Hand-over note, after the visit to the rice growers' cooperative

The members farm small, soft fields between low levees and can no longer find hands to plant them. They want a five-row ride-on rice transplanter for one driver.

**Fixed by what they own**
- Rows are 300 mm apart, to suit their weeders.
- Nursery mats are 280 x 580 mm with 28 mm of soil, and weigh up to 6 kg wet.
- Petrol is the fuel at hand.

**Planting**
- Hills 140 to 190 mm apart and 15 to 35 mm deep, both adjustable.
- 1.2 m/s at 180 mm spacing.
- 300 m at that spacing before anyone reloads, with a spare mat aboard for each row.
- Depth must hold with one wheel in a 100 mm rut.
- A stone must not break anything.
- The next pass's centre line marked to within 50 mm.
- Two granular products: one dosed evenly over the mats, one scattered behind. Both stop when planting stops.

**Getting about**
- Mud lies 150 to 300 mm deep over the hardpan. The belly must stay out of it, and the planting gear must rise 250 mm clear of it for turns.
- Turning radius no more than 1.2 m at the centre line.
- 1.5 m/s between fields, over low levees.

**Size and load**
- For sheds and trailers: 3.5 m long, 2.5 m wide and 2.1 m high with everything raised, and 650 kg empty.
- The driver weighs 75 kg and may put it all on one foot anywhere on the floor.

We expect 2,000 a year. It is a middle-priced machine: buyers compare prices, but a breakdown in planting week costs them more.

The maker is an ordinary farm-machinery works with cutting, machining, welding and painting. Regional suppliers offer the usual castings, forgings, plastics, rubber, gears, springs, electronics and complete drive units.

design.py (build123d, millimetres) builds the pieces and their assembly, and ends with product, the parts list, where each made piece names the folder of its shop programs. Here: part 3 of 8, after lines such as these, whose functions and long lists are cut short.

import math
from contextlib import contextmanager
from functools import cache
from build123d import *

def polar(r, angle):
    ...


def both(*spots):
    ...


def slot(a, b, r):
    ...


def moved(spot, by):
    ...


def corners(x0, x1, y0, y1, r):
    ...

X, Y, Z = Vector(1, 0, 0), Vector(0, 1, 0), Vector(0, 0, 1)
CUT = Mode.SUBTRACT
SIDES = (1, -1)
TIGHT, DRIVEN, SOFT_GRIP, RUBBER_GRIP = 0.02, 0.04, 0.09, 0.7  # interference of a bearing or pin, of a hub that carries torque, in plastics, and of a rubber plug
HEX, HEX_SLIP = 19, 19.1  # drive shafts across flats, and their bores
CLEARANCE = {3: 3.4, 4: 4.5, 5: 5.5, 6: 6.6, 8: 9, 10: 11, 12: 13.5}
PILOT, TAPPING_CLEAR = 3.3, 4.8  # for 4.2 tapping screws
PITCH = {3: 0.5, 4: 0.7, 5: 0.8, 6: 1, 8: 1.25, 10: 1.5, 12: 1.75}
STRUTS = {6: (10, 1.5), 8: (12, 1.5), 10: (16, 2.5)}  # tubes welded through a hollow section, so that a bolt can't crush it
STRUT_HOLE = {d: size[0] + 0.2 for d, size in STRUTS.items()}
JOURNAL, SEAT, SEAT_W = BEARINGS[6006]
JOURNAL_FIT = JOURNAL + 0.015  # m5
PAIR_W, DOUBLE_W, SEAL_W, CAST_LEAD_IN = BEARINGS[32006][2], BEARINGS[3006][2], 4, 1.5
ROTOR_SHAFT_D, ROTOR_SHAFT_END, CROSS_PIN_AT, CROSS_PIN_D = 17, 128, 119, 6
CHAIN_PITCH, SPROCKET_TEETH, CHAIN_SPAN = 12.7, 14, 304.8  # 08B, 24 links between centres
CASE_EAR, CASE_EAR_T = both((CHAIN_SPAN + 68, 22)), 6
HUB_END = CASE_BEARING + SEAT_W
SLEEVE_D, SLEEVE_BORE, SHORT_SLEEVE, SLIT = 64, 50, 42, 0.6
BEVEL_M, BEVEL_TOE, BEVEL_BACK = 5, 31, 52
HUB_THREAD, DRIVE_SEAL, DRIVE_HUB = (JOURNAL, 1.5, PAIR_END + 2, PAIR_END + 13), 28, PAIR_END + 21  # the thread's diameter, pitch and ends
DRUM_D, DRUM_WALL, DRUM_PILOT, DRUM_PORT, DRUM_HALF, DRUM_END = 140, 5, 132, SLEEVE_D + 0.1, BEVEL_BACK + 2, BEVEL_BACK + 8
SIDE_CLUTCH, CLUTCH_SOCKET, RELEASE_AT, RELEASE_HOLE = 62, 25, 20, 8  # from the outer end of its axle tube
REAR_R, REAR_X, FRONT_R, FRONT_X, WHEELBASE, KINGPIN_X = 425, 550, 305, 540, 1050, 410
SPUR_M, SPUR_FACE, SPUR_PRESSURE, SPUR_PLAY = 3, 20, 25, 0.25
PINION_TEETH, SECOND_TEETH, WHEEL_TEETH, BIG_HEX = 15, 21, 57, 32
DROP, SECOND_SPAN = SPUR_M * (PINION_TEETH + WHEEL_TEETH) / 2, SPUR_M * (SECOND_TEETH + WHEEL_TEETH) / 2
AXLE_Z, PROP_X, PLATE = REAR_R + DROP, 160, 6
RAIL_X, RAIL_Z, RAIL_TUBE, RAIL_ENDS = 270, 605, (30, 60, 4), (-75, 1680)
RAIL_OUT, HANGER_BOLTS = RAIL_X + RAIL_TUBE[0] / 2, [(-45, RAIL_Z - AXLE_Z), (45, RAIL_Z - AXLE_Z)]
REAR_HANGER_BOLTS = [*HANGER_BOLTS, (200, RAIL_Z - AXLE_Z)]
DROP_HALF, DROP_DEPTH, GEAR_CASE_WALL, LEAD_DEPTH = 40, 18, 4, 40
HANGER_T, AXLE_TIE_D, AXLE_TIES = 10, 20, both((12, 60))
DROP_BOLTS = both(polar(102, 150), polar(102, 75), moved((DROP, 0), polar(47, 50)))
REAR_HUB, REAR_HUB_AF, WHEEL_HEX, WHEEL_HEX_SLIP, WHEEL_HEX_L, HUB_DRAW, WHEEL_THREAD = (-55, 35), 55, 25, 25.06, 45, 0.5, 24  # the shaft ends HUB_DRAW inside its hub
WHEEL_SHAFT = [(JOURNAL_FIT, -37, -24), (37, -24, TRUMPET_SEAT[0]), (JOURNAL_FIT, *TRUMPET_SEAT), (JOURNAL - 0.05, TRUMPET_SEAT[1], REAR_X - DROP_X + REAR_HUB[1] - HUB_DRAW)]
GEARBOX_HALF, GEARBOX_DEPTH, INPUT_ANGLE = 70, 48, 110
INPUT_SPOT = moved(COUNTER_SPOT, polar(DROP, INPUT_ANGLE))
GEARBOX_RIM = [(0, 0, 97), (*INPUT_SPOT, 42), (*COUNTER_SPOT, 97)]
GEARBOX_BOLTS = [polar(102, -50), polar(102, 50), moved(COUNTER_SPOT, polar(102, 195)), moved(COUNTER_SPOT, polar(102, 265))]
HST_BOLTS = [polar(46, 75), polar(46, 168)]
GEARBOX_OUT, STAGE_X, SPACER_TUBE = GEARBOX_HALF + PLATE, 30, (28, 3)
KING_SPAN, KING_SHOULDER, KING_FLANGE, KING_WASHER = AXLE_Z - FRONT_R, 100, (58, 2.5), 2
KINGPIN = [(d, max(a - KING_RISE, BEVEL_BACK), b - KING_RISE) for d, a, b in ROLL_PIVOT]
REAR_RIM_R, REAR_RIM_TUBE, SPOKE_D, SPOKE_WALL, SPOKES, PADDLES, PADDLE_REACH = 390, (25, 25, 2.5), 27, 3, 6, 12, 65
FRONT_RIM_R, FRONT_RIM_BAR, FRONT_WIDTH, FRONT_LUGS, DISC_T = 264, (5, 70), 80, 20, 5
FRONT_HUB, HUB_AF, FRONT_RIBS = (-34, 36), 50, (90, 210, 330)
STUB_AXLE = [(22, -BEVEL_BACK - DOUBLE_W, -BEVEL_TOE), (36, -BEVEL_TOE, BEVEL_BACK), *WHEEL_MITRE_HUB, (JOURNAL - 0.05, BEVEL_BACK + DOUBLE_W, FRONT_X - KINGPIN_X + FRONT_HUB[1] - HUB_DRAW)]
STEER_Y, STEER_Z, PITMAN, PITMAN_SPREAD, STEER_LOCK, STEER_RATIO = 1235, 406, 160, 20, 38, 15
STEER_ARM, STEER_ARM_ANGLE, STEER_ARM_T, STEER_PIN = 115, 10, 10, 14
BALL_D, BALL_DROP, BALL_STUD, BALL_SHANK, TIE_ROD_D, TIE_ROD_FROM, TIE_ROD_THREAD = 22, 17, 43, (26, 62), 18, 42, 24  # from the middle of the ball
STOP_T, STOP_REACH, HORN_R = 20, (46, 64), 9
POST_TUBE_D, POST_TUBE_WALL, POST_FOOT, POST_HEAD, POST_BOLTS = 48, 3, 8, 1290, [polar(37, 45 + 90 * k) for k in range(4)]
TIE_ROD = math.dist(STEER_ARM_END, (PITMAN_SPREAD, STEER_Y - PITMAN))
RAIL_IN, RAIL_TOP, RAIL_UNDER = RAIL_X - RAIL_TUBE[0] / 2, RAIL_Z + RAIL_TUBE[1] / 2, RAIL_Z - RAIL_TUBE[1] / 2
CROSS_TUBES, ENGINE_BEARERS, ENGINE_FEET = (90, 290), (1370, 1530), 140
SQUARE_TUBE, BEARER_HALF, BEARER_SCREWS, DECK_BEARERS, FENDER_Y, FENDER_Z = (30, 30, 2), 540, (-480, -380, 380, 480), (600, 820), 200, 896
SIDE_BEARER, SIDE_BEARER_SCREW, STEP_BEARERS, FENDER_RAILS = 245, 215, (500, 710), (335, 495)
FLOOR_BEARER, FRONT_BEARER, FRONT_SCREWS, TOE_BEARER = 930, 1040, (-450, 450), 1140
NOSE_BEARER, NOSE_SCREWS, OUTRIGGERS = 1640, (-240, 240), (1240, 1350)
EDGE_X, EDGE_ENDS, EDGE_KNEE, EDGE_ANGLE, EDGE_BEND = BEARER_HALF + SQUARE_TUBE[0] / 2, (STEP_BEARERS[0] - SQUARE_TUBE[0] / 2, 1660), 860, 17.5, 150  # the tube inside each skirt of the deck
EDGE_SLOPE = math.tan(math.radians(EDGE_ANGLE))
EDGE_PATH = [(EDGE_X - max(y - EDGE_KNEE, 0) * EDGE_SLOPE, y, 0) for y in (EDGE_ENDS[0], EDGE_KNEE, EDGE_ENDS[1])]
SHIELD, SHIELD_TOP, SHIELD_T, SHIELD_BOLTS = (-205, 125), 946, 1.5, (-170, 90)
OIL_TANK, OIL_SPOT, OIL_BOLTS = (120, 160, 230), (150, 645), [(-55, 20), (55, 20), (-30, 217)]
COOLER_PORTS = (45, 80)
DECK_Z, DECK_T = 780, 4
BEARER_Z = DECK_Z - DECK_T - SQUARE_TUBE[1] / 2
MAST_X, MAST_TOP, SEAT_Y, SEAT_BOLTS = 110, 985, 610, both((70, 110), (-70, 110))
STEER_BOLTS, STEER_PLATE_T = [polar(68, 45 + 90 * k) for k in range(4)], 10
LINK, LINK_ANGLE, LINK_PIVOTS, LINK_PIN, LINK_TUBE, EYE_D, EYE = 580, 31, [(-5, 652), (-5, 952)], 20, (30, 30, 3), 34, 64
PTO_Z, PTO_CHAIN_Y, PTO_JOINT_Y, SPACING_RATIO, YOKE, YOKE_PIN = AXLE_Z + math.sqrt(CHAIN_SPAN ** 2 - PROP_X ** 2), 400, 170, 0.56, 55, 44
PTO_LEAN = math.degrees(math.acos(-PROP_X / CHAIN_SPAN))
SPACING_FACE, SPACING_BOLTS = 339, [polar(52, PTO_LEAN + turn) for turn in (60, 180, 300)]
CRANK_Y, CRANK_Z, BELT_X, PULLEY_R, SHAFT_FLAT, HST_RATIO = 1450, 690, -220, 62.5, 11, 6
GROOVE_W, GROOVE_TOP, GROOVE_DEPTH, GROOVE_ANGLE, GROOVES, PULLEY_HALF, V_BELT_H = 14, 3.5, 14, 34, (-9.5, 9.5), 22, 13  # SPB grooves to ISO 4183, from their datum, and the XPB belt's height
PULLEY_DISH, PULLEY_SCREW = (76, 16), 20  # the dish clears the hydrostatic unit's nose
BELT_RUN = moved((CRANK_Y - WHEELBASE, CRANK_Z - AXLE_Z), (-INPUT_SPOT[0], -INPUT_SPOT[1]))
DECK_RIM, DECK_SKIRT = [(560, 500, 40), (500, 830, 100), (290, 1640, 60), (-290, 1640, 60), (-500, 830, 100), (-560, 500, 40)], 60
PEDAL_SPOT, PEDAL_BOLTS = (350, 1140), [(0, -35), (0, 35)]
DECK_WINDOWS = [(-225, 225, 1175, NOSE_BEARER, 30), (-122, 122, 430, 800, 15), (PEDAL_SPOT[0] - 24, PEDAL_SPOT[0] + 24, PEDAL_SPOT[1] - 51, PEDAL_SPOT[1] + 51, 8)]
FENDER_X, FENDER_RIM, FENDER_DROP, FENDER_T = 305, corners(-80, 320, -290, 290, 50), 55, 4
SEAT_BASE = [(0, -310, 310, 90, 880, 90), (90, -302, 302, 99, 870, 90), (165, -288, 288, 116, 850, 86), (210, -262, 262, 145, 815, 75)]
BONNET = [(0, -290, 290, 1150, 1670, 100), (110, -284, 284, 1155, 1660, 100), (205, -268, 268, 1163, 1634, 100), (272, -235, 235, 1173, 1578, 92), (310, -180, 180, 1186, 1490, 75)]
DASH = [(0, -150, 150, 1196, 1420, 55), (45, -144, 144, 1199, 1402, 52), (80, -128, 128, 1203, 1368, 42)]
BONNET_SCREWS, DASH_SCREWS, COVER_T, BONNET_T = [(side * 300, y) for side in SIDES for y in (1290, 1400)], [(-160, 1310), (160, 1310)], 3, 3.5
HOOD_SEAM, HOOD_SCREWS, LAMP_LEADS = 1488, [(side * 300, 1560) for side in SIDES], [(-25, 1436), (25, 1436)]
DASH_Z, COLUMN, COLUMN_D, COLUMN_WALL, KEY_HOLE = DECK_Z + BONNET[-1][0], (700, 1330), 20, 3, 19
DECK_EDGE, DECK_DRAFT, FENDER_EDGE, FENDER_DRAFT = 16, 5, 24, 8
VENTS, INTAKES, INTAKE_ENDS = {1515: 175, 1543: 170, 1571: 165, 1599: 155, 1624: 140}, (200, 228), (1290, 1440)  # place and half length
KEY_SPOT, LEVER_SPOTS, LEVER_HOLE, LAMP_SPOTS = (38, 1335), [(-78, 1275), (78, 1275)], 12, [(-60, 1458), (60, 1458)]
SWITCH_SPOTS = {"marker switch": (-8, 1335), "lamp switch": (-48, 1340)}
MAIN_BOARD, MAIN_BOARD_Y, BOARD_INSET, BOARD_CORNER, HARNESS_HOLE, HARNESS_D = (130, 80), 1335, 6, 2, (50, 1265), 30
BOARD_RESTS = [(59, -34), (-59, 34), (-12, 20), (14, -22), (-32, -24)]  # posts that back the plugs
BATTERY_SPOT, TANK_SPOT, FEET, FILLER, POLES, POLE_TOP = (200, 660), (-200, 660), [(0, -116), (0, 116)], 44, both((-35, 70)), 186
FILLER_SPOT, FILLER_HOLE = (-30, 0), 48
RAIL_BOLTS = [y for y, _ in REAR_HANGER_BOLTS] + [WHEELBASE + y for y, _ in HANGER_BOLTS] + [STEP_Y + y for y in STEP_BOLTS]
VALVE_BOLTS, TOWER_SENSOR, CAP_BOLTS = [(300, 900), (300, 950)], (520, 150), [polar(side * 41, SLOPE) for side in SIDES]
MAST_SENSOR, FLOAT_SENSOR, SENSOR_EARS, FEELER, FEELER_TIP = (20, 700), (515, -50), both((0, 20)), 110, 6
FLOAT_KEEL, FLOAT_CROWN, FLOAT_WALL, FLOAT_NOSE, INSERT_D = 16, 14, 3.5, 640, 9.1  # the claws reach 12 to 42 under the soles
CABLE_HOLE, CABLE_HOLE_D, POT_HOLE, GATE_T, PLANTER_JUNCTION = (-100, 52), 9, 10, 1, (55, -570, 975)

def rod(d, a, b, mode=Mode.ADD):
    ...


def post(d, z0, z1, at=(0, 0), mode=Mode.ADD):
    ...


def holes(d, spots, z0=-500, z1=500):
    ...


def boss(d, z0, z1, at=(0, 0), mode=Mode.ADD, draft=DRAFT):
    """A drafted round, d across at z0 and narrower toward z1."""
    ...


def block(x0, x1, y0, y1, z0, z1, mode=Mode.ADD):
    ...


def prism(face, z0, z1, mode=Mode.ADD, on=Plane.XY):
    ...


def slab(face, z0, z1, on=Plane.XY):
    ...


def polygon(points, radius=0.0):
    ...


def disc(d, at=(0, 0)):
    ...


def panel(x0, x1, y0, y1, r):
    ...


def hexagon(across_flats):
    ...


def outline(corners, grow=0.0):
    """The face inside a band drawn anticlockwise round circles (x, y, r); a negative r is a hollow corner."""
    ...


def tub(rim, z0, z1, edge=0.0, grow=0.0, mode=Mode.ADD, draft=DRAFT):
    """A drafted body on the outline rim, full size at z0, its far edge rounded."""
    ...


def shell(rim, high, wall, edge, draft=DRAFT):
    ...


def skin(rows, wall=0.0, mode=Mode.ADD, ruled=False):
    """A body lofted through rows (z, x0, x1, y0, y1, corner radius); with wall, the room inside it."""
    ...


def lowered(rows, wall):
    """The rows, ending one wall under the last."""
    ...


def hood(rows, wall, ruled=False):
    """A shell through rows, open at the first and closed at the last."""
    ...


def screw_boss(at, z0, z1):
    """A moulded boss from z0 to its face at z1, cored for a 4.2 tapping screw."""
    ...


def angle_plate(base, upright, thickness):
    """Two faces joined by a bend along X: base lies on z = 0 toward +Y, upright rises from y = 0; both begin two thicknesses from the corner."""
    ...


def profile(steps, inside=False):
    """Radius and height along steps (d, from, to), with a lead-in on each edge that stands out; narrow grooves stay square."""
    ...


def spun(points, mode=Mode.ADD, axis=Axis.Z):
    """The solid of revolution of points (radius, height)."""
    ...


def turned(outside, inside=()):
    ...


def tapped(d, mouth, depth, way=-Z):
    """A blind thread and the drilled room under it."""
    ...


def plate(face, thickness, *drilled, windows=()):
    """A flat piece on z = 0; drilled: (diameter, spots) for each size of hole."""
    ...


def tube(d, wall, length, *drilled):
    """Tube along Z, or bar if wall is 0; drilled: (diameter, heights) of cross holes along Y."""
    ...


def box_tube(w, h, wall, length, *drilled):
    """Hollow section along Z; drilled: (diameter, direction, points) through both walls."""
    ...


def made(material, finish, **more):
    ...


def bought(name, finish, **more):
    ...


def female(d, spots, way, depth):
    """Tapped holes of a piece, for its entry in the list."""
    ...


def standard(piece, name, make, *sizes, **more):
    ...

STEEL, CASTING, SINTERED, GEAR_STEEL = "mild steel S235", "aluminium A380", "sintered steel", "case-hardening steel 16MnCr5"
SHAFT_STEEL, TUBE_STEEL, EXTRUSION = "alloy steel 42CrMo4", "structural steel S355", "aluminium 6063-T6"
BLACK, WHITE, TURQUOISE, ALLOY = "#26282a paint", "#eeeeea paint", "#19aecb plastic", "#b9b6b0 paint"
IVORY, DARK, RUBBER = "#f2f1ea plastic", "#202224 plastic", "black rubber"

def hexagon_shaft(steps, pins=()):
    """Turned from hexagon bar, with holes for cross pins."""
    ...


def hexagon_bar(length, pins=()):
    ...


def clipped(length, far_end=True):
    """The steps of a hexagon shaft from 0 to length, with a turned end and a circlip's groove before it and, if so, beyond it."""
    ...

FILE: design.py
@made(STEEL, BLACK)
def make_gearbox_flange():
    bolts = GEARBOX_BOLTS + [moved(INPUT_SPOT, at) for at in HST_BOLTS]
    return plate(outline([(*bolts[k], 14) for k in (0, 1, 4, 5, 2, 3)]), PLATE, (CLEARANCE[8], bolts), (JOURNAL + 10, [circle[:2] for circle in GEARBOX_RIM]))


@made(STEEL, BLACK)
def make_front_hanger():
    return plate(outline([(0, 0, 46), *((*at, 24) for at in HANGER_BOLTS[::-1])]), PLATE, (SLEEVE_D + 0.3, [(0, 0)]), (CLEARANCE[10], HANGER_BOLTS))


@made(TUBE_STEEL, BLACK)
def make_rear_hanger():
    """Drawn as the right drop case is; it reaches forward along the rail, to take the wheel's torque."""
    top = [(DROP + z, -y) for y, z in REAR_HANGER_BOLTS]
    rim = [(*top[-1], 24), (*top[0], 24), *((*DROP_BOLTS[k], 14) for k in (2, 0, 1))]
    return plate(outline(rim), HANGER_T, (CLEARANCE[8], DROP_BOLTS), (CLEARANCE[10], top), (CLEARANCE[12], AXLE_TIES), (SEAT + 0.6, [(DROP, 0)]))


def tapped_bar(d, length, depth):
    """Along Z, with M12 in each end."""
    with BuildPart() as piece:
        turned([(d, 0, length)])
        tapped(12, (0, 0, 0), depth, Z)
        tapped(12, (0, 0, length), depth)
    return piece.part


def bar_threads(length, depth):
    return female(12, [(0, 0, 0)], Z, depth) + female(12, [(0, 0, length)], -Z, depth)


@made(TUBE_STEEL, BLACK, threads=bar_threads(2 * RAIL_OUT, TIE_ROD_THREAD))
def make_axle_tie():
    """Two join the hangers at the wheel shafts' height: they pull and the axle tubes push, so the wheels can't splay."""
    return tapped_bar(AXLE_TIE_D, 2 * RAIL_OUT, TIE_ROD_THREAD)


def wheel_end(end):
    """The hexagon that drives a wheel, and the thread of the bolt that draws its hub onto the shoulder."""
    prism(disc(JOURNAL + 2) - hexagon(WHEEL_HEX), end - WHEEL_HEX_L, end, CUT)
    tapped(10, (0, 0, end), WHEEL_THREAD)


@made(SHAFT_STEEL, "steel", threads=female(10, [(0, 0, WHEEL_SHAFT[-1][2])], -Z, WHEEL_THREAD))
def make_wheel_shaft():
    with BuildPart() as piece:
        turned(WHEEL_SHAFT)
        prism(hexagon(BIG_HEX), WHEEL_SHAFT[0][1], WHEEL_SHAFT[-1][2], Mode.INTERSECT)
        wheel_end(WHEEL_SHAFT[-1][2])
    return piece.part


@made(SHAFT_STEEL, "steel")
def make_rear_cross_shaft():
    return hexagon_bar(2 * (RAIL_OUT - SIDE_CLUTCH + CLUTCH_SOCKET - 0.2))


@made(SHAFT_STEEL, "steel")
def make_propeller_shaft():
    return hexagon_bar(WHEELBASE - SECOND_SPAN - 2 * BEVEL_TOE)


COUNTERSHAFT, KINGPIN_SHAFT = clipped(GEARBOX_HALF - 3 + PROP_X + DRIVE_HUB), clipped(KING_SPAN - BEVEL_TOE + BEVEL_BACK + DOUBLE_W)


@made(SHAFT_STEEL, "steel")
def make_countershaft():
    return hexagon_shaft(COUNTERSHAFT)


@made(SHAFT_STEEL, "steel")
def make_half_shaft():
    return hexagon_bar(KINGPIN_X - BEVEL_TOE - 10)


@made(SHAFT_STEEL, "steel")
def make_kingpin_shaft():
    return hexagon_shaft(KINGPIN_SHAFT)


@made(SHAFT_STEEL, "steel", threads=female(10, [(0, 0, STUB_AXLE[-1][2])], -Z, WHEEL_THREAD))
def make_stub_axle():
    """Its collar is shut in between the gear and the outer bearing."""
    with BuildPart() as piece:
        turned(STUB_AXLE)
        prism(disc(30) - hexagon(HEX), *STUB_AXLE[0][1:], CUT)
        wheel_end(STUB_AXLE[-1][2])
    return piece.part


SIDE_CLUTCH_NAME = "multi-plate side clutch 55 x 68, 200 N m, spring-engaged, cable-released, hexagon 19 ends"


@bought(SIDE_CLUTCH_NAME, "blackened steel", material="steel C45", grams=350)
def make_side_clutch():
    """From the outer end of its axle tube; its spigot pilots the drop case."""
    with BuildPart() as piece:
        turned([(SEAT, -SIDE_CLUTCH, HANGER_T), (JOURNAL + 9.95, HANGER_T, HANGER_T + 2.5)])
        post(32.2, -SIDE_CLUTCH, HANGER_T + 3, mode=CUT)
        post(49.2, 3 - SIDE_CLUTCH, 0, mode=CUT)
    return piece.part


@bought(SIDE_CLUTCH_NAME, "steel", material="steel C45", grams=850)
def make_side_clutch_rotor():
    """Drum, plates and output shaft, engaged."""
    with BuildPart() as piece:
        turned([(32, -SIDE_CLUTCH, 3.1 - SIDE_CLUTCH), (49, 3.1 - SIDE_CLUTCH, -0.1), (32, -0.1, HANGER_T + 2)])
        prism(hexagon(HEX), 0, HANGER_T + DROP_HALF + SPUR_FACE)
        prism(hexagon(HEX_SLIP), -SIDE_CLUTCH, CLUTCH_SOCKET - SIDE_CLUTCH, CUT)
    return piece.part


@bought("bevel differential with lock, 600 N m, hexagon 19 side gears", "steel", material="steel C45", grams=2800)
def make_differential():
    inner = GEARBOX_HALF - 3 - SEAT_W
    with BuildPart() as piece:
        turned([(JOURNAL_FIT, -inner - SEAT_W, -inner), (36, -inner, -18), (100, -18, STAGE_X - SPUR_FACE / 2), (JOURNAL_FIT, STAGE_X - SPUR_FACE / 2, inner + SEAT_W)])
        prism(hexagon(BIG_HEX), 0, inner)
        for side in SIDES:
            prism(Rot(0, 0, 30) * hexagon(HEX_SLIP), *sorted((side * 10, side * GEARBOX_HALF)), CUT)
    return piece.part


BRAKE = "multi-plate wet disc brake, sealed with its oil, 200 N m, cable worked"


@bought(BRAKE, ALLOY, material=CASTING, grams=620)
def make_brake():
    with BuildPart() as piece:
        prism(outline([(0, 0, 37), *((*at, 10) for at in HST_BOLTS)]), 0, 8)
        turned([(72, 7, 40)])
        prism(outline(slot((0, 0), polar(62, 122), 9)), 40, 45)
        post(44.4, 0, 34, mode=CUT)
        holes(CLEARANCE[8], HST_BOLTS)
    return piece.part


@bought(BRAKE, "steel", material="steel C45", grams=300)
def make_brake_hub():
    return plate(disc(44), 33.8, windows=[hexagon(HEX_SLIP)])


# ---------------------------------------------------------------- wheels


def hub_bore(ends):
    """The pilot, and the hole that is broached."""
    shoulder = ends[1] - HUB_DRAW - WHEEL_HEX_L
    return [(JOURNAL, ends[0], shoulder), (WHEEL_HEX - 1, shoulder, ends[1])]


def wheel_hub(ends, across_flats):
    with BuildPart() as piece:
        prism(hexagon(across_flats), *ends)
        spun([(0, ends[0]), *profile(hub_bore(ends), True), (0, ends[1])], CUT)
        prism(hexagon(WHEEL_HEX_SLIP), *ends, CUT)
    return piece.part


@made(TUBE_STEEL, ALLOY)
def make_rear_hub():
    return wheel_hub(REAR_HUB, REAR_HUB_AF)


@made(TUBE_STEEL, ALLOY)
def make_spoke():
    return tube(SPOKE_D, SPOKE_WALL, REAR_RIM_R - REAR_RIM_TUBE[0] / 2 - REAR_HUB_AF / 2 - 0.25)


def rear_hoop(hollow):
    w, h, wall = REAR_RIM_TUBE
    with BuildPart() as piece:
        with BuildSketch(Plane.XZ), Locations((REAR_RIM_R, 0)):
            RectangleRounded(w, h, 2 * wall)
            if hollow:
                RectangleRounded(w - 2 * wall, h - 2 * wall, wall, mode=CUT)
        revolve()
    return piece.part


@made(STEEL, ALLOY)
def make_rear_rim():
    return rear_hoop(True)


@made("rubber NR", "#2b2a28 rubber")
def make_rear_tyre():
    half = [(REAR_RIM_R - 8, 20), (REAR_R - 20, 20), (REAR_R - 3, 11)]
    with BuildPart() as piece:
        spun([(REAR_RIM_R - 8, 0), *half, (REAR_R, 0), *((r, -z) for r, z in half[::-1])])
        with BuildPart(mode=Mode.PRIVATE) as paddle:
            for side in SIDES:
                tub(corners(REAR_R - 90, REAR_R - 6, -11, 11, 7), 0, side * PADDLE_REACH, draft=4)
        with PolarLocations(0, PADDLES, 180 / PADDLES):
            add(paddle.part)
        add(rear_hoop(False), mode=CUT)
    return piece.part


@made(TUBE_STEEL, ALLOY)
def make_front_hub():
    return wheel_hub(FRONT_HUB, HUB_AF)


@made(STEEL, ALLOY)
def make_wheel_disc():
    return plate(disc(2 * FRONT_RIM_R - FRONT_RIM_BAR[0] - 0.2), DISC_T, (150, [polar(145, angle + 60) for angle in FRONT_RIBS]), windows=[hexagon(HUB_AF + 0.3)])


@made(TUBE_STEEL, ALLOY)
def make_wheel_rib():
    """Stands on the inner face of the disc, from the hub to the rim."""
    hub, rim, high = HUB_AF / 2, FRONT_RIM_R - FRONT_RIM_BAR[0] / 2 - 0.1, -FRONT_HUB[0] - DISC_T / 2
    return plate(polygon([(hub, 0), (rim, 0), (rim, 14), (hub + 50, high), (hub, high)], 1), PLATE)


@made(STEEL, ALLOY)
def make_front_rim():
    thick, wide = FRONT_RIM_BAR
    with BuildPart() as piece:
        with BuildSketch(Plane.XZ), Locations((FRONT_RIM_R, 0)):
            Rectangle(thick, wide)
        revolve()
    return piece.part


@made("rubber NR", "#2b2a28 rubber")
def make_front_tyre():
    base = FRONT_RIM_R + FRONT_RIM_BAR[0] / 2
    half = [(base, FRONT_RIM_BAR[1] / 2), (base + 3, FRONT_WIDTH / 2), (base + 12, FRONT_WIDTH / 2), (base + 17, 10), (FRONT_R - 1, 7)]
    with BuildPart() as piece:
        spun([*half, (FRONT_R, 0), *((r, -z) for r, z in half[::-1])])
        for side in SIDES:
            with BuildPart(mode=Mode.PRIVATE) as lug:
                tub(corners(base + 4, FRONT_R - 2, -11, 11, 5), 0, side * (FRONT_WIDTH / 2 - 1), draft=4)
            with PolarLocations(0, FRONT_LUGS, side * 90 / FRONT_LUGS):
                add(lug.part)
    return piece.part


# ---------------------------------------------------------------- steering links


def knuckle_turn(pitman):
    """How far the right knuckle turns to the left, with the pitman arm at that angle."""
    pin = Vector(-KINGPIN_X, STEER_Y - WHEELBASE) + Vector(PITMAN_SPREAD, -PITMAN).rotate(Axis.Z, pitman)
    spread = math.acos((STEER_ARM ** 2 + pin.length ** 2 - TIE_ROD ** 2) / (2 * STEER_ARM * pin.length))
    return math.degrees(math.atan2(pin.Y, pin.X) + spread) % 360 - 270 + STEER_ARM_ANGLE


@made(TUBE_STEEL, BLACK)
def make_steering_arm():
    """Its two horns meet the steering stop at full lock; it is turned over for the left side."""
    beside = math.degrees(math.atan2(STOP_T / 2, STOP_REACH[0]) + math.asin(HORN_R / math.hypot(STOP_REACH[0], STOP_T / 2)))
    with BuildPart() as piece:
        prism(outline([(0, 0, 44), (STEER_ARM, 0, 16)]), 0, STEER_ARM_T)
        for side in SIDES:
            angle = 180 + STEER_ARM_ANGLE - knuckle_turn(side * STEER_LOCK) - side * beside
            prism(outline(slot((0, 0), polar(STOP_REACH[1] - HORN_R, angle), HORN_R)), 0, STEER_ARM_T)
        holes(SLEEVE_D + 0.3, [(0, 0)])
        holes(STEER_PIN, [(STEER_ARM, 0)])
    return piece.part


@made(TUBE_STEEL, BLACK)
def make_steering_stop():
    """Hangs from the drum's flange in front of the kingpin, between the steering arm's horns."""
    (near, far), top, neck = STOP_REACH, AXLE_Z - DRUM_END - STEER_Z, AXLE_Z - KINGPIN[0][2] + 1 - STEER_Z
    return plate(polygon([(SLEEVE_D / 2, neck), (near, neck), (near, -3), (far, -3), (far, top), (SLEEVE_D / 2 + 7, top), (SLEEVE_D / 2, top - 7)], 2), STOP_T)


@made(TUBE_STEEL, BLACK)
def make_pitman_arm():
    pins = both((PITMAN, PITMAN_SPREAD))
    return plate(outline([(0, 0, 34), (*pins[1], 16), (*pins[0], 16)]), STEER_ARM_T, (STEER_PIN, pins), windows=[hexagon(BIG_HEX + 0.2)])


@made(TUBE_STEEL, BLACK, threads=bar_threads(TIE_ROD - 2 * TIE_ROD_FROM, TIE_ROD_THREAD))
def make_tie_rod():
    return tapped_bar(TIE_ROD_D, TIE_ROD - 2 * TIE_ROD_FROM, TIE_ROD_THREAD)


BALL_JOINT = "tie rod end, ball joint 22, greased and booted, stud 14 with M12, shank M12"


@bought(BALL_JOINT, "blackened steel", material="steel C45", threads=[{"male": True, "d": 12, "pitch": PITCH[12], "from": [BALL_SHANK[0], 0, 0], "to": [BALL_SHANK[1], 0, 0]}])
def make_ball_socket():
    with BuildPart() as piece:
        spun([(0, -14), (13, -14), (16, -11), (16, 7), (14, 8), (14, 11), (12, BALL_DROP - 4.2), (0, BALL_DROP - 4.2)])
        rod(TIE_ROD_D, (0, 0, 0), (BALL_SHANK[0] - 2, 0, 0))
        rod(12, (0, 0, 0), (BALL_SHANK[1], 0, 0))
        Sphere(BALL_D / 2 + 0.05, mode=CUT)
        post(17, 0, BALL_DROP, mode=CUT)
    return piece.part


@bought(BALL_JOINT, "steel", material=SHAFT_STEEL, threads=[{"male": True, "d": 12, "pitch": PITCH[12], "from": [0, 0, BALL_DROP + STEER_ARM_T - 2], "to": [0, 0, BALL_STUD]}])
def make_ball_stud():
    with BuildPart() as piece:
        Sphere(BALL_D / 2)
        turned([(15, 0, BALL_DROP - 4), (26, BALL_DROP - 4, BALL_DROP), (STEER_PIN - DRIVEN, BALL_DROP, BALL_DROP + STEER_ARM_T - 2), (12, BALL_DROP + STEER_ARM_T - 2, BALL_STUD)])
    return piece.part


# ---------------------------------------------------------------- chassis


@made(TUBE_STEEL, BLACK)
def make_rail():
    return box_tube(*RAIL_TUBE, RAIL_ENDS[1] - RAIL_ENDS[0], (STRUT_HOLE[10], X, [(0, 0, y - RAIL_ENDS[0]) for y in RAIL_BOLTS]))


@made(TUBE_STEEL, BLACK)
def make_rail_strut():
    return tube(*STRUTS[10], RAIL_TUBE[0])


@made(STEEL, BLACK)
def make_edge_bearer():
    """Bears the deck's edge, and ties the ends of all that lies across; turned over, it fits the other side."""
    w, h, wall = SQUARE_TUBE
    with BuildPart() as piece:
        with BuildLine() as line:
            FilletPolyline(*EDGE_PATH, radius=EDGE_BEND)
        with BuildSketch(Plane(EDGE_PATH[0], x_dir=X, z_dir=Y)):
            RectangleRounded(w, h, 2 * wall)
            RectangleRounded(w - 2 * wall, h - 2 * wall, wall, mode=CUT)
        sweep(path=line.wire())
    return piece.part


def to_edge(y):
    """From the centre line to the inner face of an edge bearer, ahead of its knee."""
    return EDGE_X - (y - EDGE_KNEE) * EDGE_SLOPE - SQUARE_TUBE[0] / 2 / math.cos(math.radians(EDGE_ANGLE))


def mitred_tube(start, end, mitres, *drilled):
    """Square tube along Z, each end sawn at its mitre so that the +X side is the shorter; drilled: (diameter, direction, heights) through both walls."""
    w, h, wall = SQUARE_TUBE
    with BuildPart() as piece:
        with BuildSketch(Plane.XY.offset(start - w)):
            RectangleRounded(w, h, 2 * wall)
            RectangleRounded(w - 2 * wall, h - 2 * wall, wall, mode=CUT)
        extrude(amount=end - start + 2 * w)
        for z, inward, mitre in zip((start, end), SIDES, mitres):
            split(bisect_by=Plane((0, 0, z), z_dir=(Z * inward).rotate(Axis.Y, -inward * mitre)))
        for d, way, heights in drilled:
            for z in heights:
                rod(d, Z * z - way * w, Z * z + way * w, CUT)
    return piece.part


def mitred_bearer(y, *drilled):
    """Spans from one edge bearer to the other at y."""
    return mitred_tube(-to_edge(y), to_edge(y), (EDGE_ANGLE, EDGE_ANGLE), *drilled)


@made(STEEL, BLACK)
def make_long_outrigger():
    return mitred_tube(0, to_edge(OUTRIGGERS[0]) - RAIL_IN, (0, EDGE_ANGLE))


@made(STEEL, BLACK)
def make_outrigger():
    return mitred_tube(0, to_edge(OUTRIGGERS[1]) - RAIL_IN, (0, EDGE_ANGLE))


@made(TUBE_STEEL, BLACK)
def make_cross_tube():
    return box_tube(*RAIL_TUBE, 2 * RAIL_IN)


@made(TUBE_STEEL, BLACK)
def make_engine_bearer():
    return box_tube(*RAIL_TUBE, 2 * RAIL_X, (STRUT_HOLE[10], X, [(0, 0, RAIL_X + side * ENGINE_FEET) for side in SIDES]))


@made(STEEL, BLACK)
def make_riser():
    return box_tube(*SQUARE_TUBE, BEARER_Z - SQUARE_TUBE[1] / 2 - RAIL_TOP)


@made(STEEL, BLACK)
def make_bearer():
    return box_tube(*SQUARE_TUBE, 2 * BEARER_HALF, (PILOT, X, [(0, 0, BEARER_HALF + x) for x in BEARER_SCREWS]))


@made(STEEL, BLACK)
def make_floor_bearer():
    return mitred_bearer(FLOOR_BEARER, (PILOT, Y, BEARER_SCREWS[::3]))


@made(STEEL, BLACK)
def make_front_bearer():
    return mitred_bearer(FRONT_BEARER, (PILOT, Y, FRONT_SCREWS))


@made(STEEL, BLACK)
def make_toe_bearer():
    """Under the driver's toes, at the foot of the bonnet."""
    return box_tube(*SQUARE_TUBE, 2 * RAIL_OUT)


@made(STEEL, BLACK)
def make_nose_bearer():
    return mitred_bearer(NOSE_BEARER, (PILOT, Y, NOSE_SCREWS), (CLEARANCE[6], X, SHIELD_BOLTS))


@made(STEEL, BLACK)
def make_step_bearer():
    """Under the deck beside the seat, where the driver climbs on."""
    return box_tube(*SQUARE_TUBE, BEARER_HALF - RAIL_IN, (PILOT, X, [(0, 0, SIDE_BEARER_SCREW)]))


@made(STEEL, BLACK)
def make_side_bearer():
    """Under the fenders."""
    return box_tube(*SQUARE_TUBE, SIDE_BEARER, (PILOT, X, [(0, 0, SIDE_BEARER_SCREW)]))


@made(TUBE_STEEL, BLACK)
def make_pedal_plate():
    """Spans from the front bearer to the long outrigger: under the pedal, and under the driver's left foot."""
    half = OUTRIGGERS[0] - PEDAL_SPOT[1] - SQUARE_TUBE[0] / 2
    return plate(panel(-30, 30, -half, half, 2), PLATE, (CLEARANCE[6], PEDAL_BOLTS), (20, [(0, 0)]))


@made("galvanised steel DX51D", "zinc steel")
def make_heat_shield():
    """Stands between the exhaust and both hood and deck, and roofs the muffler; drawn upside down."""
    (x0, x1), t, drop = SHIELD, SHIELD_T, SHIELD_TOP - BEARER_Z
    with BuildPart() as piece:
        angle_plate(polygon([(x0, 2 * t), (x1, 2 * t), (x1, 105), (x0, 105)]), polygon([(x0, 2 * t), (x1, 2 * t), (x1, drop + 30), (x0, drop + 30)]), t)
        for x in SHIELD_BOLTS:
            rod(CLEARANCE[6], (x, -1, drop), (x, 3, drop), CUT)
    return piece.part


def square_hole(at, size):
    return Pos(at) * panel(-size / 2 - 0.1, size / 2 + 0.1, -size / 2 - 0.1, size / 2 + 0.1, 2)


@made(STEEL, BLACK)
def make_mast_plate():
    """Seen from the right; it carries the lift's pivots, the fenders' bearer and the seat."""
    rest = DECK_Z - DECK_T
    edge = [(-35, 612), (25, 612), (50, RAIL_TOP), (325, RAIL_TOP), (335, rest), (660, rest), (780, 900), (780, MAST_TOP), (-20, MAST_TOP), (-35, 970)]
    windows = [polygon(w, 14) for w in ([(45, 700), (260, 690), (280, 840), (45, 840)], [(455, 825), (650, 825), (725, 935), (455, 935)])]
    return plate(polygon(edge, 6), PLATE, (LINK_PIN + 0.2, LINK_PIVOTS), (CLEARANCE[6], [moved(MAST_SENSOR, at) for at in SENSOR_EARS] + VALVE_BOLTS),
                 (CLEARANCE[8], [moved(OIL_SPOT, at) for at in OIL_BOLTS]), windows=[*windows, square_hole((FENDER_Y, FENDER_Z), SQUARE_TUBE[0])])


@made(STEEL, BLACK)
def make_seat_plate():
    return plate(panel(-MAST_X - 11, MAST_X + 11, -145, 145, 12), 3, (CLEARANCE[8], SEAT_BOLTS))


@made(STEEL, BLACK)
def make_steering_plate():
    return plate(polygon([(-RAIL_X, -52), (-90, -72), (90, -72), (RAIL_X, -52), (RAIL_X, 52), (90, 72), (-90, 72), (-RAIL_X, 52)], 6), STEER_PLATE_T, (101, [(0, 0)]), (CLEARANCE[8], STEER_BOLTS))

@made(STEEL, BLACK)
def make_spacing_plate():
    return plate(panel(-MAST_X, MAST_X, -68, 75, 2), PLATE, (42, [(0, 0)]), (CLEARANCE[8], SPACING_BOLTS))


@made(STEEL, BLACK)
def make_ear_plate():
    """Holds the take-off's chain case against turning."""
    edge = lambda x, along: (x, (along - x * math.cos(math.radians(PTO_LEAN))) / math.sin(math.radians(PTO_LEAN)))
    ears = [tuple(Vector(x - CHAIN_SPAN, y).rotate(Axis.Z, PTO_LEAN))[:2] for x, y in CASE_EAR]
    return plate(polygon([edge(-MAST_X, 52), edge(MAST_X, 52), edge(MAST_X, 100), edge(-MAST_X, 100)], 2), PLATE, (CLEARANCE[8], ears))


# ---------------------------------------------------------------- engine and bought drives

ENGINE = "petrol motor, 400 cc, air-cooled, 9 kW at 3600 rpm, with starter, alternator, ducted fan and guarded muffler"
ENGINE_BOLTS = [(side * ENGINE_FEET, y - CRANK_Y, RAIL_UNDER - CRANK_Z) for side in SIDES for y in ENGINE_BEARERS]
PUMP_SPOT, PUMP_EARS = Vector(-100, -115, 0), [(-32, 0), (32, 0)]
PUMP_BOLTS = [PUMP_SPOT + X * x for x, _ in PUMP_EARS]


@bought(ENGINE, "#8d9092 paint", material=CASTING, grams=31000, threads=female(10, ENGINE_BOLTS, Z, 22) + female(6, PUMP_BOLTS, Y, 12))
def make_engine():
    foot = RAIL_UNDER - CRANK_Z
    with BuildPart() as piece:
        prism(panel(-165, 165, -105, 105, 15), foot, foot + 25)
        prism(panel(-115, 115, foot + 15, 95, 45), -195, 110, on=Plane.YZ)
        prism(disc(270, (0, 25)), 100, 205, on=Plane.YZ)
        prism(panel(-85, 25, -55, 55, 20), 90, 235)
        for z in range(110, 220, 16):
            prism(panel(-105, 45, -72, 72, 22), z, z + 5)
        prism(panel(-90, 30, -60, 60, 25), 230, 265)
        prism(panel(20, 195, -120, 20, 30), 150, 245)
        rod(95, (-205, 95, 185), (95, 95, 185))
        rod(28, (-120, 130, 170), (-120, 130, -150))  # the tailpipe ends under the deck
        rod(40, (-30, 40, 185), (-30, 90, 185))
        rod(70, (-20, -135, 70), (120, -135, 70))
        rod(25.4, (-210, 0, 0), (0, 0, 0), CUT)
        for at in ENGINE_BOLTS:
            tapped(10, at, 22, Z)
        for at in PUMP_BOLTS:
            tapped(6, at, 12, Y)
    return piece.part


@bought(ENGINE, "steel", material="steel C45", grams=940)
def make_crankshaft():
    with BuildPart() as piece:
        rod(25, (BELT_X - PULLEY_HALF, 0, 0), (-0.3, 0, 0))
        block(BELT_X + GROOVES[0] - 8, BELT_X + GROOVES[0] + 8, -13, 13, SHAFT_FLAT, 13, CUT)
    return piece.part


@bought("diaphragm fuel pump, worked by the crankcase's pulses, 15 l/h, 0.2 bar", "aluminium", material=CASTING, grams=140)
def make_fuel_pump():
    """It lies lower than the tank, and lifts the petrol to the carburettor."""
    with BuildPart() as piece:
        prism(outline(slot(*PUMP_EARS, 9)), 0, PLATE)
        turned([(46, 0, 26)])
        for x in (-10, 10):
            rod(7, (x, 0, 16), (x, 36, 16))
        holes(CLEARANCE[6], PUMP_EARS)
    return piece.part


HST = "hydrostatic transmission 10 cc with planetary gearbox 6:1 and lift pump 10 MPa"


@bought(HST, ALLOY, material=CASTING, grams=6200, threads=female(8, [(*at, 0) for at in HST_BOLTS], -Z, 24))
def make_hydrostatic_unit():
    with BuildPart() as piece:
        turned([(70, -135, -118), (112, -118, -45), (124, -45, 0)])
        prism(panel(-45, 45, 0, 88, 14), -112, -40)
        rod(26, (0, 80, -70), (0, 98, -70))
        post(25.4, -140, 0, mode=CUT)
        post(40.4, -64, -44, mode=CUT)
        for at in HST_BOLTS:
            tapped(8, (*at, 0), 24)
    return piece.part


@bought(HST, "steel", material="steel C45", grams=400)
def make_hydrostatic_input():
    middle = BELT_X + GEARBOX_OUT
    with BuildPart() as piece:
        turned([(25, middle - PULLEY_HALF, -63.8), (40, -63.8, -54.2)])
        block(-13, 13, SHAFT_FLAT, 13, middle + GROOVES[0] - 8, middle + GROOVES[0] + 8, CUT)
    return piece.part


@bought(HST, "steel", material="steel C45", grams=700)
def make_hydrostatic_output():
    with BuildPart() as piece:
        turned([(40, -53.8, -44.2), (25, -44.2, 0)])
        prism(hexagon(HEX), 0, 2 * GEARBOX_OUT + 32)
    return piece.part


def wedge(depth, z=0):
    """Radius and height round a groove at z, from the pulley's rim down to depth under the datum."""
    flank = lambda out, side: (PULLEY_R + out, z + side * (GROOVE_W / 2 + out * math.tan(math.radians(GROOVE_ANGLE / 2))))
    return [flank(GROOVE_TOP, -1), flank(-depth, -1), flank(-depth, 1), flank(GROOVE_TOP, 1)]


@bought("V-pulley SPB 125 x 2, bore 25, dished, split, with shims that tension the belts", "blackened steel", material="cast iron",
        threads=female(8, [(0, PULLEY_R - GROOVE_DEPTH, GROOVES[0])], -Y, PULLEY_R - GROOVE_DEPTH - 12.5))
def make_pulley():
    rim, (dish, deep) = PULLEY_R + GROOVE_TOP, PULLEY_DISH
    with BuildPart() as piece:
        spun([(12.5, -PULLEY_HALF), (rim, -PULLEY_HALF), *(at for z in GROOVES for at in wedge(GROOVE_DEPTH, z)), (rim, PULLEY_HALF), (12.5, PULLEY_HALF)])
        post(dish, PULLEY_HALF - deep, PULLEY_HALF, mode=CUT)
        rod(8, (0, 0, GROOVES[0]), (0, rim, GROOVES[0]), CUT)
    return piece.part


@bought("cogged V-belt XPB 1500, one of a matched pair", "black rubber", material="rubber")
def make_v_belt():
    section = Rot(0, 0, math.degrees(math.atan2(*BELT_RUN[::-1])) + 90) * polygon([(r, 0, z) for r, z in wedge(V_BELT_H - GROOVE_TOP)])
    with BuildPart() as piece:
        sweep(section, outline(slot((0, 0), BELT_RUN, PULLEY_R)).outer_wire())
    return piece.part


SPACING = "hill-spacing gearbox, five speeds, with one-way clutch, electric dog clutch 12 V 2 A, pulse pickup and torque limiter, 120 N m"
SPACING_END = PTO_JOINT_Y + YOKE + 2 - SPACING_FACE


@bought(SPACING, ALLOY, material=CASTING, grams=4900, threads=female(8, [(-x, y, 0) for x, y in SPACING_BOLTS], -Z, 16))
def make_spacing_gearbox():
    with BuildPart() as piece:
        turned([(70, SPACING_END, SPACING_END + 18), (116, SPACING_END + 18, -18), (128, -18, 0)])
        prism(panel(-20, 20, 0, 76, 8), -75, -35)
        rod(42, (40, 0, -85), (100, 0, -85))  # the clutch's solenoid
        rod(10.1, (0, 62, -55), (0, 77, -55), CUT)
        rod(16.1, (0, 62, -55), (0, 68, -55), CUT)
        post(25.4, SPACING_END, 0, mode=CUT)
        post(40.4, -64, -44, mode=CUT)
        for x, y in SPACING_BOLTS:
            tapped(8, (-x, y, 0), 16)
    return piece.part


@bought(SPACING, "steel", material="steel C45", grams=500)
def make_spacing_input():
    with BuildPart() as piece:
        turned([(40, -53.8, -44.2), (25, -44.2, 0)])
        prism(hexagon(HEX), 0, PTO_CHAIN_Y + HUB_END - SPACING_FACE)
    return piece.part


@bought(SPACING, "steel", material="steel C45", grams=400)
def make_spacing_output():
    with BuildPart() as piece:
        turned([(25, SPACING_END - 1, -63.8), (40, -63.8, -54.2)])
        prism(hexagon(HEX), SPACING_END - 26, SPACING_END - 1)
        rod(CROSS_PIN_D, *((0, side * HEX, PTO_JOINT_Y + YOKE_PIN - SPACING_FACE) for side in SIDES), CUT)
    return piece.part


@bought(SPACING, "#e8641e plastic", material="PA6-GF30", grams=40)
def make_spacing_selector():
    with BuildPart() as piece:
        rod(16, (0, 62.1, -55), (0, 67.9, -55))
        rod(10, (0, 67, -55), (0, 77, -55))
        prism(outline([(0, -55, 16), (-65, -55, 8)]), -85, -76.5, on=Plane.XZ)
    return piece.part


STEERING = "hydraulic power steering servo with planetary gearbox 15:1, 500 N m"


@bought(STEERING, "#55585a paint", material="cast iron", grams=7500, threads=female(8, [(*at, 0) for at in STEER_BOLTS], Z, 16) + female(8, [(*at, 100) for at in POST_BOLTS], -Z, 16))
def make_steering_unit():
    bottom = STEER_Z + STEER_ARM_T + 8 - RAIL_UNDER
    with BuildPart() as piece:
        turned([(60, bottom, -70), (100, -70, 0), (96, 0, 100)])
        prism(panel(-62, 62, -62, 62, 14), 0, 22)
        post(38.4, bottom, 100, mode=CUT)
        post(60.4, 30, 50, mode=CUT)
        for at in STEER_BOLTS:
            tapped(8, (*at, 0), 16, Z)
        for at in POST_BOLTS:
            tapped(8, (*at, 100), 16)
    return piece.part


@bought(STEERING, "steel", material="steel C45", grams=1700, threads=female(10, [(0, 0, STEER_Z + 0.5 - RAIL_UNDER)], Z, 22))
def make_steering_output():
    end = STEER_Z - RAIL_UNDER
    with BuildPart() as piece:
        turned([(38, end + STEER_ARM_T, 30.2), (60, 30.2, 39.8)])
        prism(Rot(0, 0, 90) * hexagon(BIG_HEX), end + 0.5, end + STEER_ARM_T)
        tapped(10, (0, 0, end + 0.5), 22, Z)
    return piece.part


@bought(STEERING, "steel", material="steel C45", grams=800)
def make_steering_input():
    seat_at = COLUMN[0] - RAIL_UNDER
    with BuildPart() as piece:
        turned([(60, 40.2, 49.8), (38, 49.8, seat_at + 30)])
        post(COLUMN_D + 0.1, seat_at, seat_at + 30, mode=CUT)
        rod(CROSS_PIN_D, *((0, side * 30, seat_at + 15) for side in SIDES), CUT)
    return piece.part


@bought("wide washer 10 x 44 x 4", "zinc steel", material=STEEL)
def make_wide_washer():
    return tube(44, 16.7, 4)


@made(STEEL, BLACK)
def make_steering_column():
    length = COLUMN[1] - COLUMN[0]
    return tube(COLUMN_D, COLUMN_WALL, length, (CROSS_PIN_D, (15, length - 15)))


@made(STEEL, BLACK)
def make_steering_post():
    """Stands on the steering unit, and bears the column under the wheel."""
    return tube(POST_TUBE_D, POST_TUBE_WALL, POST_HEAD - RAIL_UNDER - 100 - POST_FOOT)


@made(TUBE_STEEL, BLACK)
def make_post_foot():
    return plate(disc(98), POST_FOOT, (POST_TUBE_D - 2 * POST_TUBE_WALL, [(0, 0)]), (CLEARANCE[8], POST_BOLTS))


@bought("flanged column bush, acetal, 20 x 42 x 20", DARK, material="acetal (POM)")
def make_column_bush():
    with BuildPart() as piece:
        turned([(POST_TUBE_D - 2 * POST_TUBE_WALL + SOFT_GRIP, -20, 0), (POST_TUBE_D, 0, 3)], [(COLUMN_D + 0.2, -20, 3)])
    return piece.part


@bought("hydraulic oil tank, filled with 3.5 l, with suction strainer, return filter, filler, breather and dipstick", BLACK, material=STEEL, grams=5200, threads=female(8, [(0, *at) for at in OIL_BOLTS], -X, 16))
def make_oil_tank():
    wide, long, high = OIL_TANK
    with BuildPart() as piece:
        prism(panel(-wide, 0, -long / 2, long / 2, 12), 0, high)
        post(42, high, high + 28, (-wide / 2, -45))
        for z, d in ((22, 26), (high - 45, 22)):
            rod(d, (-wide / 2, 0, z), (-wide / 2, long / 2 + 16, z))
        for at in OIL_BOLTS:
            tapped(8, (0, *at), 16, -X)
    return piece.part


@bought("oil cooler 45 W/K, with guarded fan 12 V 48 W, thermostat and bypass", BLACK, material="aluminium 3003-H14", grams=2300, threads=female(8, [(0, *at) for at in OIL_BOLTS], X, 16))
def make_oil_cooler():
    """In the return line; it draws its air through the mast plate's window. The 2 kW lost at full load leave the oil 44 K over the air."""
    _, long, high = OIL_TANK
    with BuildPart() as piece:
        prism(panel(0, 48, -long / 2, long / 2, 4), 0, high)
        rod(150, (48, 0, high / 2), (88, 0, high / 2))
        for d in range(60, 140, 18):
            prism(disc(d + 10, (0, high / 2)) - disc(d, (0, high / 2)), 84, 88, CUT, Plane.YZ)
        for z in COOLER_PORTS:
            rod(22, (24, 0, z), (24, long / 2 + 16, z))
        for at in OIL_BOLTS:
            tapped(8, (0, *at), 16, X)
    return piece.part


@bought("tractor steering wheel 360, bore 20", DARK, material="PP", grams=950)
def make_steering_wheel():
    with BuildPart() as piece:
        turned([(38, -30, 0), (70, 0, 22)])
        spun([moved((166, 45), polar(14, 30 * k)) for k in range(12)])
        for angle in (30, 150, 270):
            rod(16, (*polar(20, angle), 10), (*polar(166, angle), 45))
        post(COLUMN_D + 0.1, -30, 0, mode=CUT)
        rod(CROSS_PIN_D, (0, -30, -15), (0, 30, -15), CUT)
    return piece.part


# ---------------------------------------------------------------- bodywork


@made("ASA", IVORY)
def make_deck():
    with BuildPart() as piece:
        shell(DECK_RIM, DECK_SKIRT, DECK_T, DECK_EDGE, DECK_DRAFT)
        for window in DECK_WINDOWS:
            prism(panel(*window), -1, DECK_SKIRT, CUT)
        holes(TAPPING_CLEAR, DECK_SCREWS)
        holes(CLEARANCE[6], DECK_BOLTS + BONNET_SCREWS)
        holes(INSERT_D, HOOD_SCREWS)
    return piece.part


DECK_SCREWS = [*((x, y) for x in BEARER_SCREWS[::3] for y in (*DECK_BEARERS, FLOOR_BEARER)), *((x, FRONT_BEARER) for x in FRONT_SCREWS), *((x, NOSE_BEARER) for x in NOSE_SCREWS),
               *((side * (RAIL_IN + SIDE_BEARER_SCREW), y) for side in SIDES for y in STEP_BEARERS)]
FENDER_SCREWS = [(x - FENDER_X, 0) for x in BEARER_SCREWS[2:]] + both(*((x - FENDER_X, SQUARE_TUBE[0] / 2 + SIDE_BEARER_SCREW) for x in FENDER_RAILS))
DECK_BOLTS = [moved(spot, at) for spot in (BATTERY_SPOT, TANK_SPOT) for at in FEET]


@made("ASA", IVORY)
def make_fender():
    """Open toward the seat."""
    with BuildPart() as piece:
        shell(FENDER_RIM, FENDER_DROP, FENDER_T, FENDER_EDGE, FENDER_DRAFT)
        block(-200, 0, -400, 400, -1, FENDER_DROP + 1, CUT)
        holes(TAPPING_CLEAR, FENDER_SCREWS)
    return piece.part


@made("ASA", TURQUOISE)
def make_seat_base():
    """Open at the back, where the mast comes out; the tank's cap stands through it."""
    with BuildPart() as piece:
        hood(SEAT_BASE, COVER_T)
        block(-400, 400, 0, FENDER_Y + 40, -1, 300, CUT)
        holes(CLEARANCE[8], [(x, SEAT_Y + y) for x, y in SEAT_BOLTS], 100)
        holes(FILLER_HOLE, [moved(TANK_SPOT, FILLER_SPOT)], 100)
    return piece.part


@bought("tractor seat, vinyl on a steel pan", "#2d2f31 plastic", material="foam", grams=5200, threads=female(8, [(*at, 0) for at in SEAT_BOLTS], Z, 18))
def make_seat():
    with BuildPart() as piece:
        skin([(0, -150, 150, -170, 150, 50), (25, -205, 205, -205, 195, 80), (60, -220, 220, -215, 210, 90), (85, -200, 200, -200, 195, 85)])
        skin([(40, -170, 170, -215, -150, 28), (140, -205, 205, -240, -165, 32), (260, -195, 195, -262, -195, 30), (335, -140, 140, -268, -222, 20)])
        for at in SEAT_BOLTS:
            tapped(8, (*at, 0), 18, Z)
    return piece.part


def board_holes(size, centre=(0, 0)):
    """Two, on a diagonal."""
    return [moved(centre, (side * (size[0] / 2 - BOARD_INSET), side * (size[1] / 2 - BOARD_INSET))) for side in SIDES]


def louvres(runs, low):
    """Slots from a to b, which the mould's core forms from the height low."""
    return [Solid.make_loft([Pos(0, 0, z) * outline(slot(a, b, r)).outer_wire() for z, r in ((low, 9), (BONNET[-1][0], 6))]) for a, b in runs]


def vents():
    return louvres([((-half, y), (half, y)) for y, half in VENTS.items()], 165)


def intakes():
    return louvres([[(side * x, y) for y in INTAKE_ENDS] for side in SIDES for x in INTAKES], 200)


def beyond_seam(side):
    """What the shell ahead of the seam (side 1), or the one behind it, leaves to the other."""
    top = BONNET[-1][0] + 1
    return slab(polygon([(HOOD_SEAM + side * 0.4, -1), (HOOD_SEAM + side * 3.2, top), (HOOD_SEAM - side * 400, top), (HOOD_SEAM - side * 400, -1)]), -400, 400, Plane.YZ)


def engine_cover(side):
    tub(corners(*BONNET[0][1:]), 0, COVER_T, grow=20)
    hood(BONNET, BONNET_T)
    add(beyond_seam(side), mode=CUT)


def cover_core(side):
    """Shuts the open end of either shell in its mould."""
    with BuildPart() as core:
        skin(lowered(BONNET, BONNET_T / 2), BONNET_T / 2)
        add(beyond_seam(side), mode=CUT)
    return core.part


@made("PP", TURQUOISE)
def make_bonnet():
    top = BONNET[-1][0]
    with BuildPart() as piece:
        engine_cover(-1)
        for at in board_holes(MAIN_BOARD, (0, MAIN_BOARD_Y)):
            screw_boss(at, top - 1, top + 12)
        for at in BOARD_RESTS:
            boss(3.5, top - 1, top + 12, moved(at, (0, MAIN_BOARD_Y)), draft=1)
        for at in DASH_SCREWS:
            boss(9, top - 1, top - 11, at, draft=1)
        holes(CLEARANCE[6], BONNET_SCREWS)
        holes(PILOT, DASH_SCREWS)
        holes(POST_TUBE_D + 4, [(0, STEER_Y)])
        holes(HARNESS_D, [HARNESS_HOLE])
        holes(CLEARANCE[6], LAMP_SPOTS)
        holes(CABLE_HOLE_D, LAMP_LEADS)
        add(intakes(), mode=CUT)
    return piece.part


@made("PP", TURQUOISE)
def make_hood():
    """Two wing screws free it, for the engine's oil, filter and plug; the cooling air leaves by its grille."""
    with BuildPart() as piece:
        engine_cover(1)
        holes(CLEARANCE[6], HOOD_SCREWS)
        add(vents(), mode=CUT)
    return piece.part


def make_wing_screw(length):
    with BuildPart() as piece:
        turned([(6, -length, 0), (12, 0, 8)])
        for side in SIDES:
            prism(outline([(0, 4, 3), (side * 11, 11, 5)]), -1.2, 1.2, on=Plane.YZ)
    return piece.part


def wing_screw(piece, length):
    thread = {"male": True, "d": 6, "pitch": PITCH[6], "from": [0, 0, 0], "to": [0, 0, -length]}
    return standard(piece, f"wing screw DIN 316 M6 x {length}", make_wing_screw, length, finish="zinc steel", material=STEEL, threads=[thread])


@made("PP", DARK)
def make_dash():
    """Covers the controller, and carries the driver's levers and switches."""
    with BuildPart() as piece:
        tub([(*at, 11) for at in DASH_SCREWS], 0, COVER_T)
        hood(DASH, COVER_T)
        holes(TAPPING_CLEAR, DASH_SCREWS)
        holes(POST_TUBE_D + 2, [(0, STEER_Y)])
        holes(KEY_HOLE, [KEY_SPOT])
        holes(CLEARANCE[6], [moved(spot, (0, y)) for spot in LEVER_SPOTS for y in (-25, 25)])
        holes(LEVER_HOLE, LEVER_SPOTS)
        holes(POT_HOLE, SWITCH_SPOTS.values())
    return piece.part


KEY_SWITCH = "key switch off-on-start, 12 V 30 A, snap-in"


@bought(KEY_SWITCH, "chrome", material="zinc", grams=70)
def make_key_switch():
    with BuildPart() as piece:
        turned([(KEY_HOLE + SOFT_GRIP, -38, 0), (27, 0, 5)])
        post(10.2, -10, 5, mode=CUT)
        post(14.2, -10, -4, mode=CUT)
    return piece.part


@bought(KEY_SWITCH, DARK, material="ABS", grams=8)
def make_key():
    with BuildPart() as piece:
        turned([(14, -9.9, -4.1), (10, -4.1, 8)])
        prism(panel(-13, 13, 7, 32, 6), -2.5, 2.5, on=Plane.YZ)
    return piece.part


def control_base(spacing):
    """The fork of a bought lever or pedal, which turns about X, 28 above its foot."""
    with BuildPart() as piece:
        prism(panel(-20, 20, -spacing - 12, spacing + 12, 6), 0, 12)
        prism(outline([(0, 12, 11), (0, 28, 16)]), -18, 18, on=Plane.YZ)
        block(-6.1, 6.1, -30, 30, 12, 50, CUT)
        rod(10.1, (-15, 0, 28), (15, 0, 28), CUT)
        for y in (-spacing, spacing):
            post(6, 0, 12, (0, y), CUT)
    return piece.part


LEVER = "speed lever with friction detent, push-pull cable and cable-pulled cam that returns it to neutral"
PEDAL = "brake pedal with return spring, parking latch, two cable ends and starter safety switch, 12 V 10 A"
PLANTING_LEVER = "lever switch with detents, raise - hold - lower - plant, Hall output 5 V, sealed"
SWITCH = "rotary switch, three positions with detents and knob, sealed, snap-in"


@bought(LEVER, DARK, material="PA6-GF30", grams=90, threads=female(6, [(0, -25, 0), (0, 25, 0)], Z, 12))
def make_lever_base():
    return control_base(25)


def hand_lever():
    with BuildPart() as piece:
        rod(10, (-14.9, 0, 28), (14.9, 0, 28))
        rod(24, (-6, 0, 28), (6, 0, 28))
        rod(10, (0, 0, 30), (0, 0, 90))
        with Locations((0, 0, 95)):
            Sphere(18)
    return piece.part


@bought(LEVER, "#e8641e plastic", material="PA6-GF30", grams=130)
def make_speed_lever():
    return hand_lever()


@bought(PLANTING_LEVER, DARK, material="PA6-GF30", grams=90, threads=female(6, [(0, -25, 0), (0, 25, 0)], Z, 12))
def make_planting_switch():
    return control_base(25)


@bought(PLANTING_LEVER, "#e7b416 plastic", material="PA6-GF30", grams=60)
def make_planting_lever():
    return hand_lever()


@bought(SWITCH, DARK, material="PA6", grams=12)
def make_rotary_switch():
    return panel_mount()


@bought(SWITCH, DARK, material="ABS", grams=5)
def make_switch_knob():
    return pointer_knob()


@bought(PEDAL, BLACK, material=STEEL, grams=450, threads=female(6, [(0, -35, 0), (0, 35, 0)], Z, 12))
def make_pedal_base():
    return control_base(35)
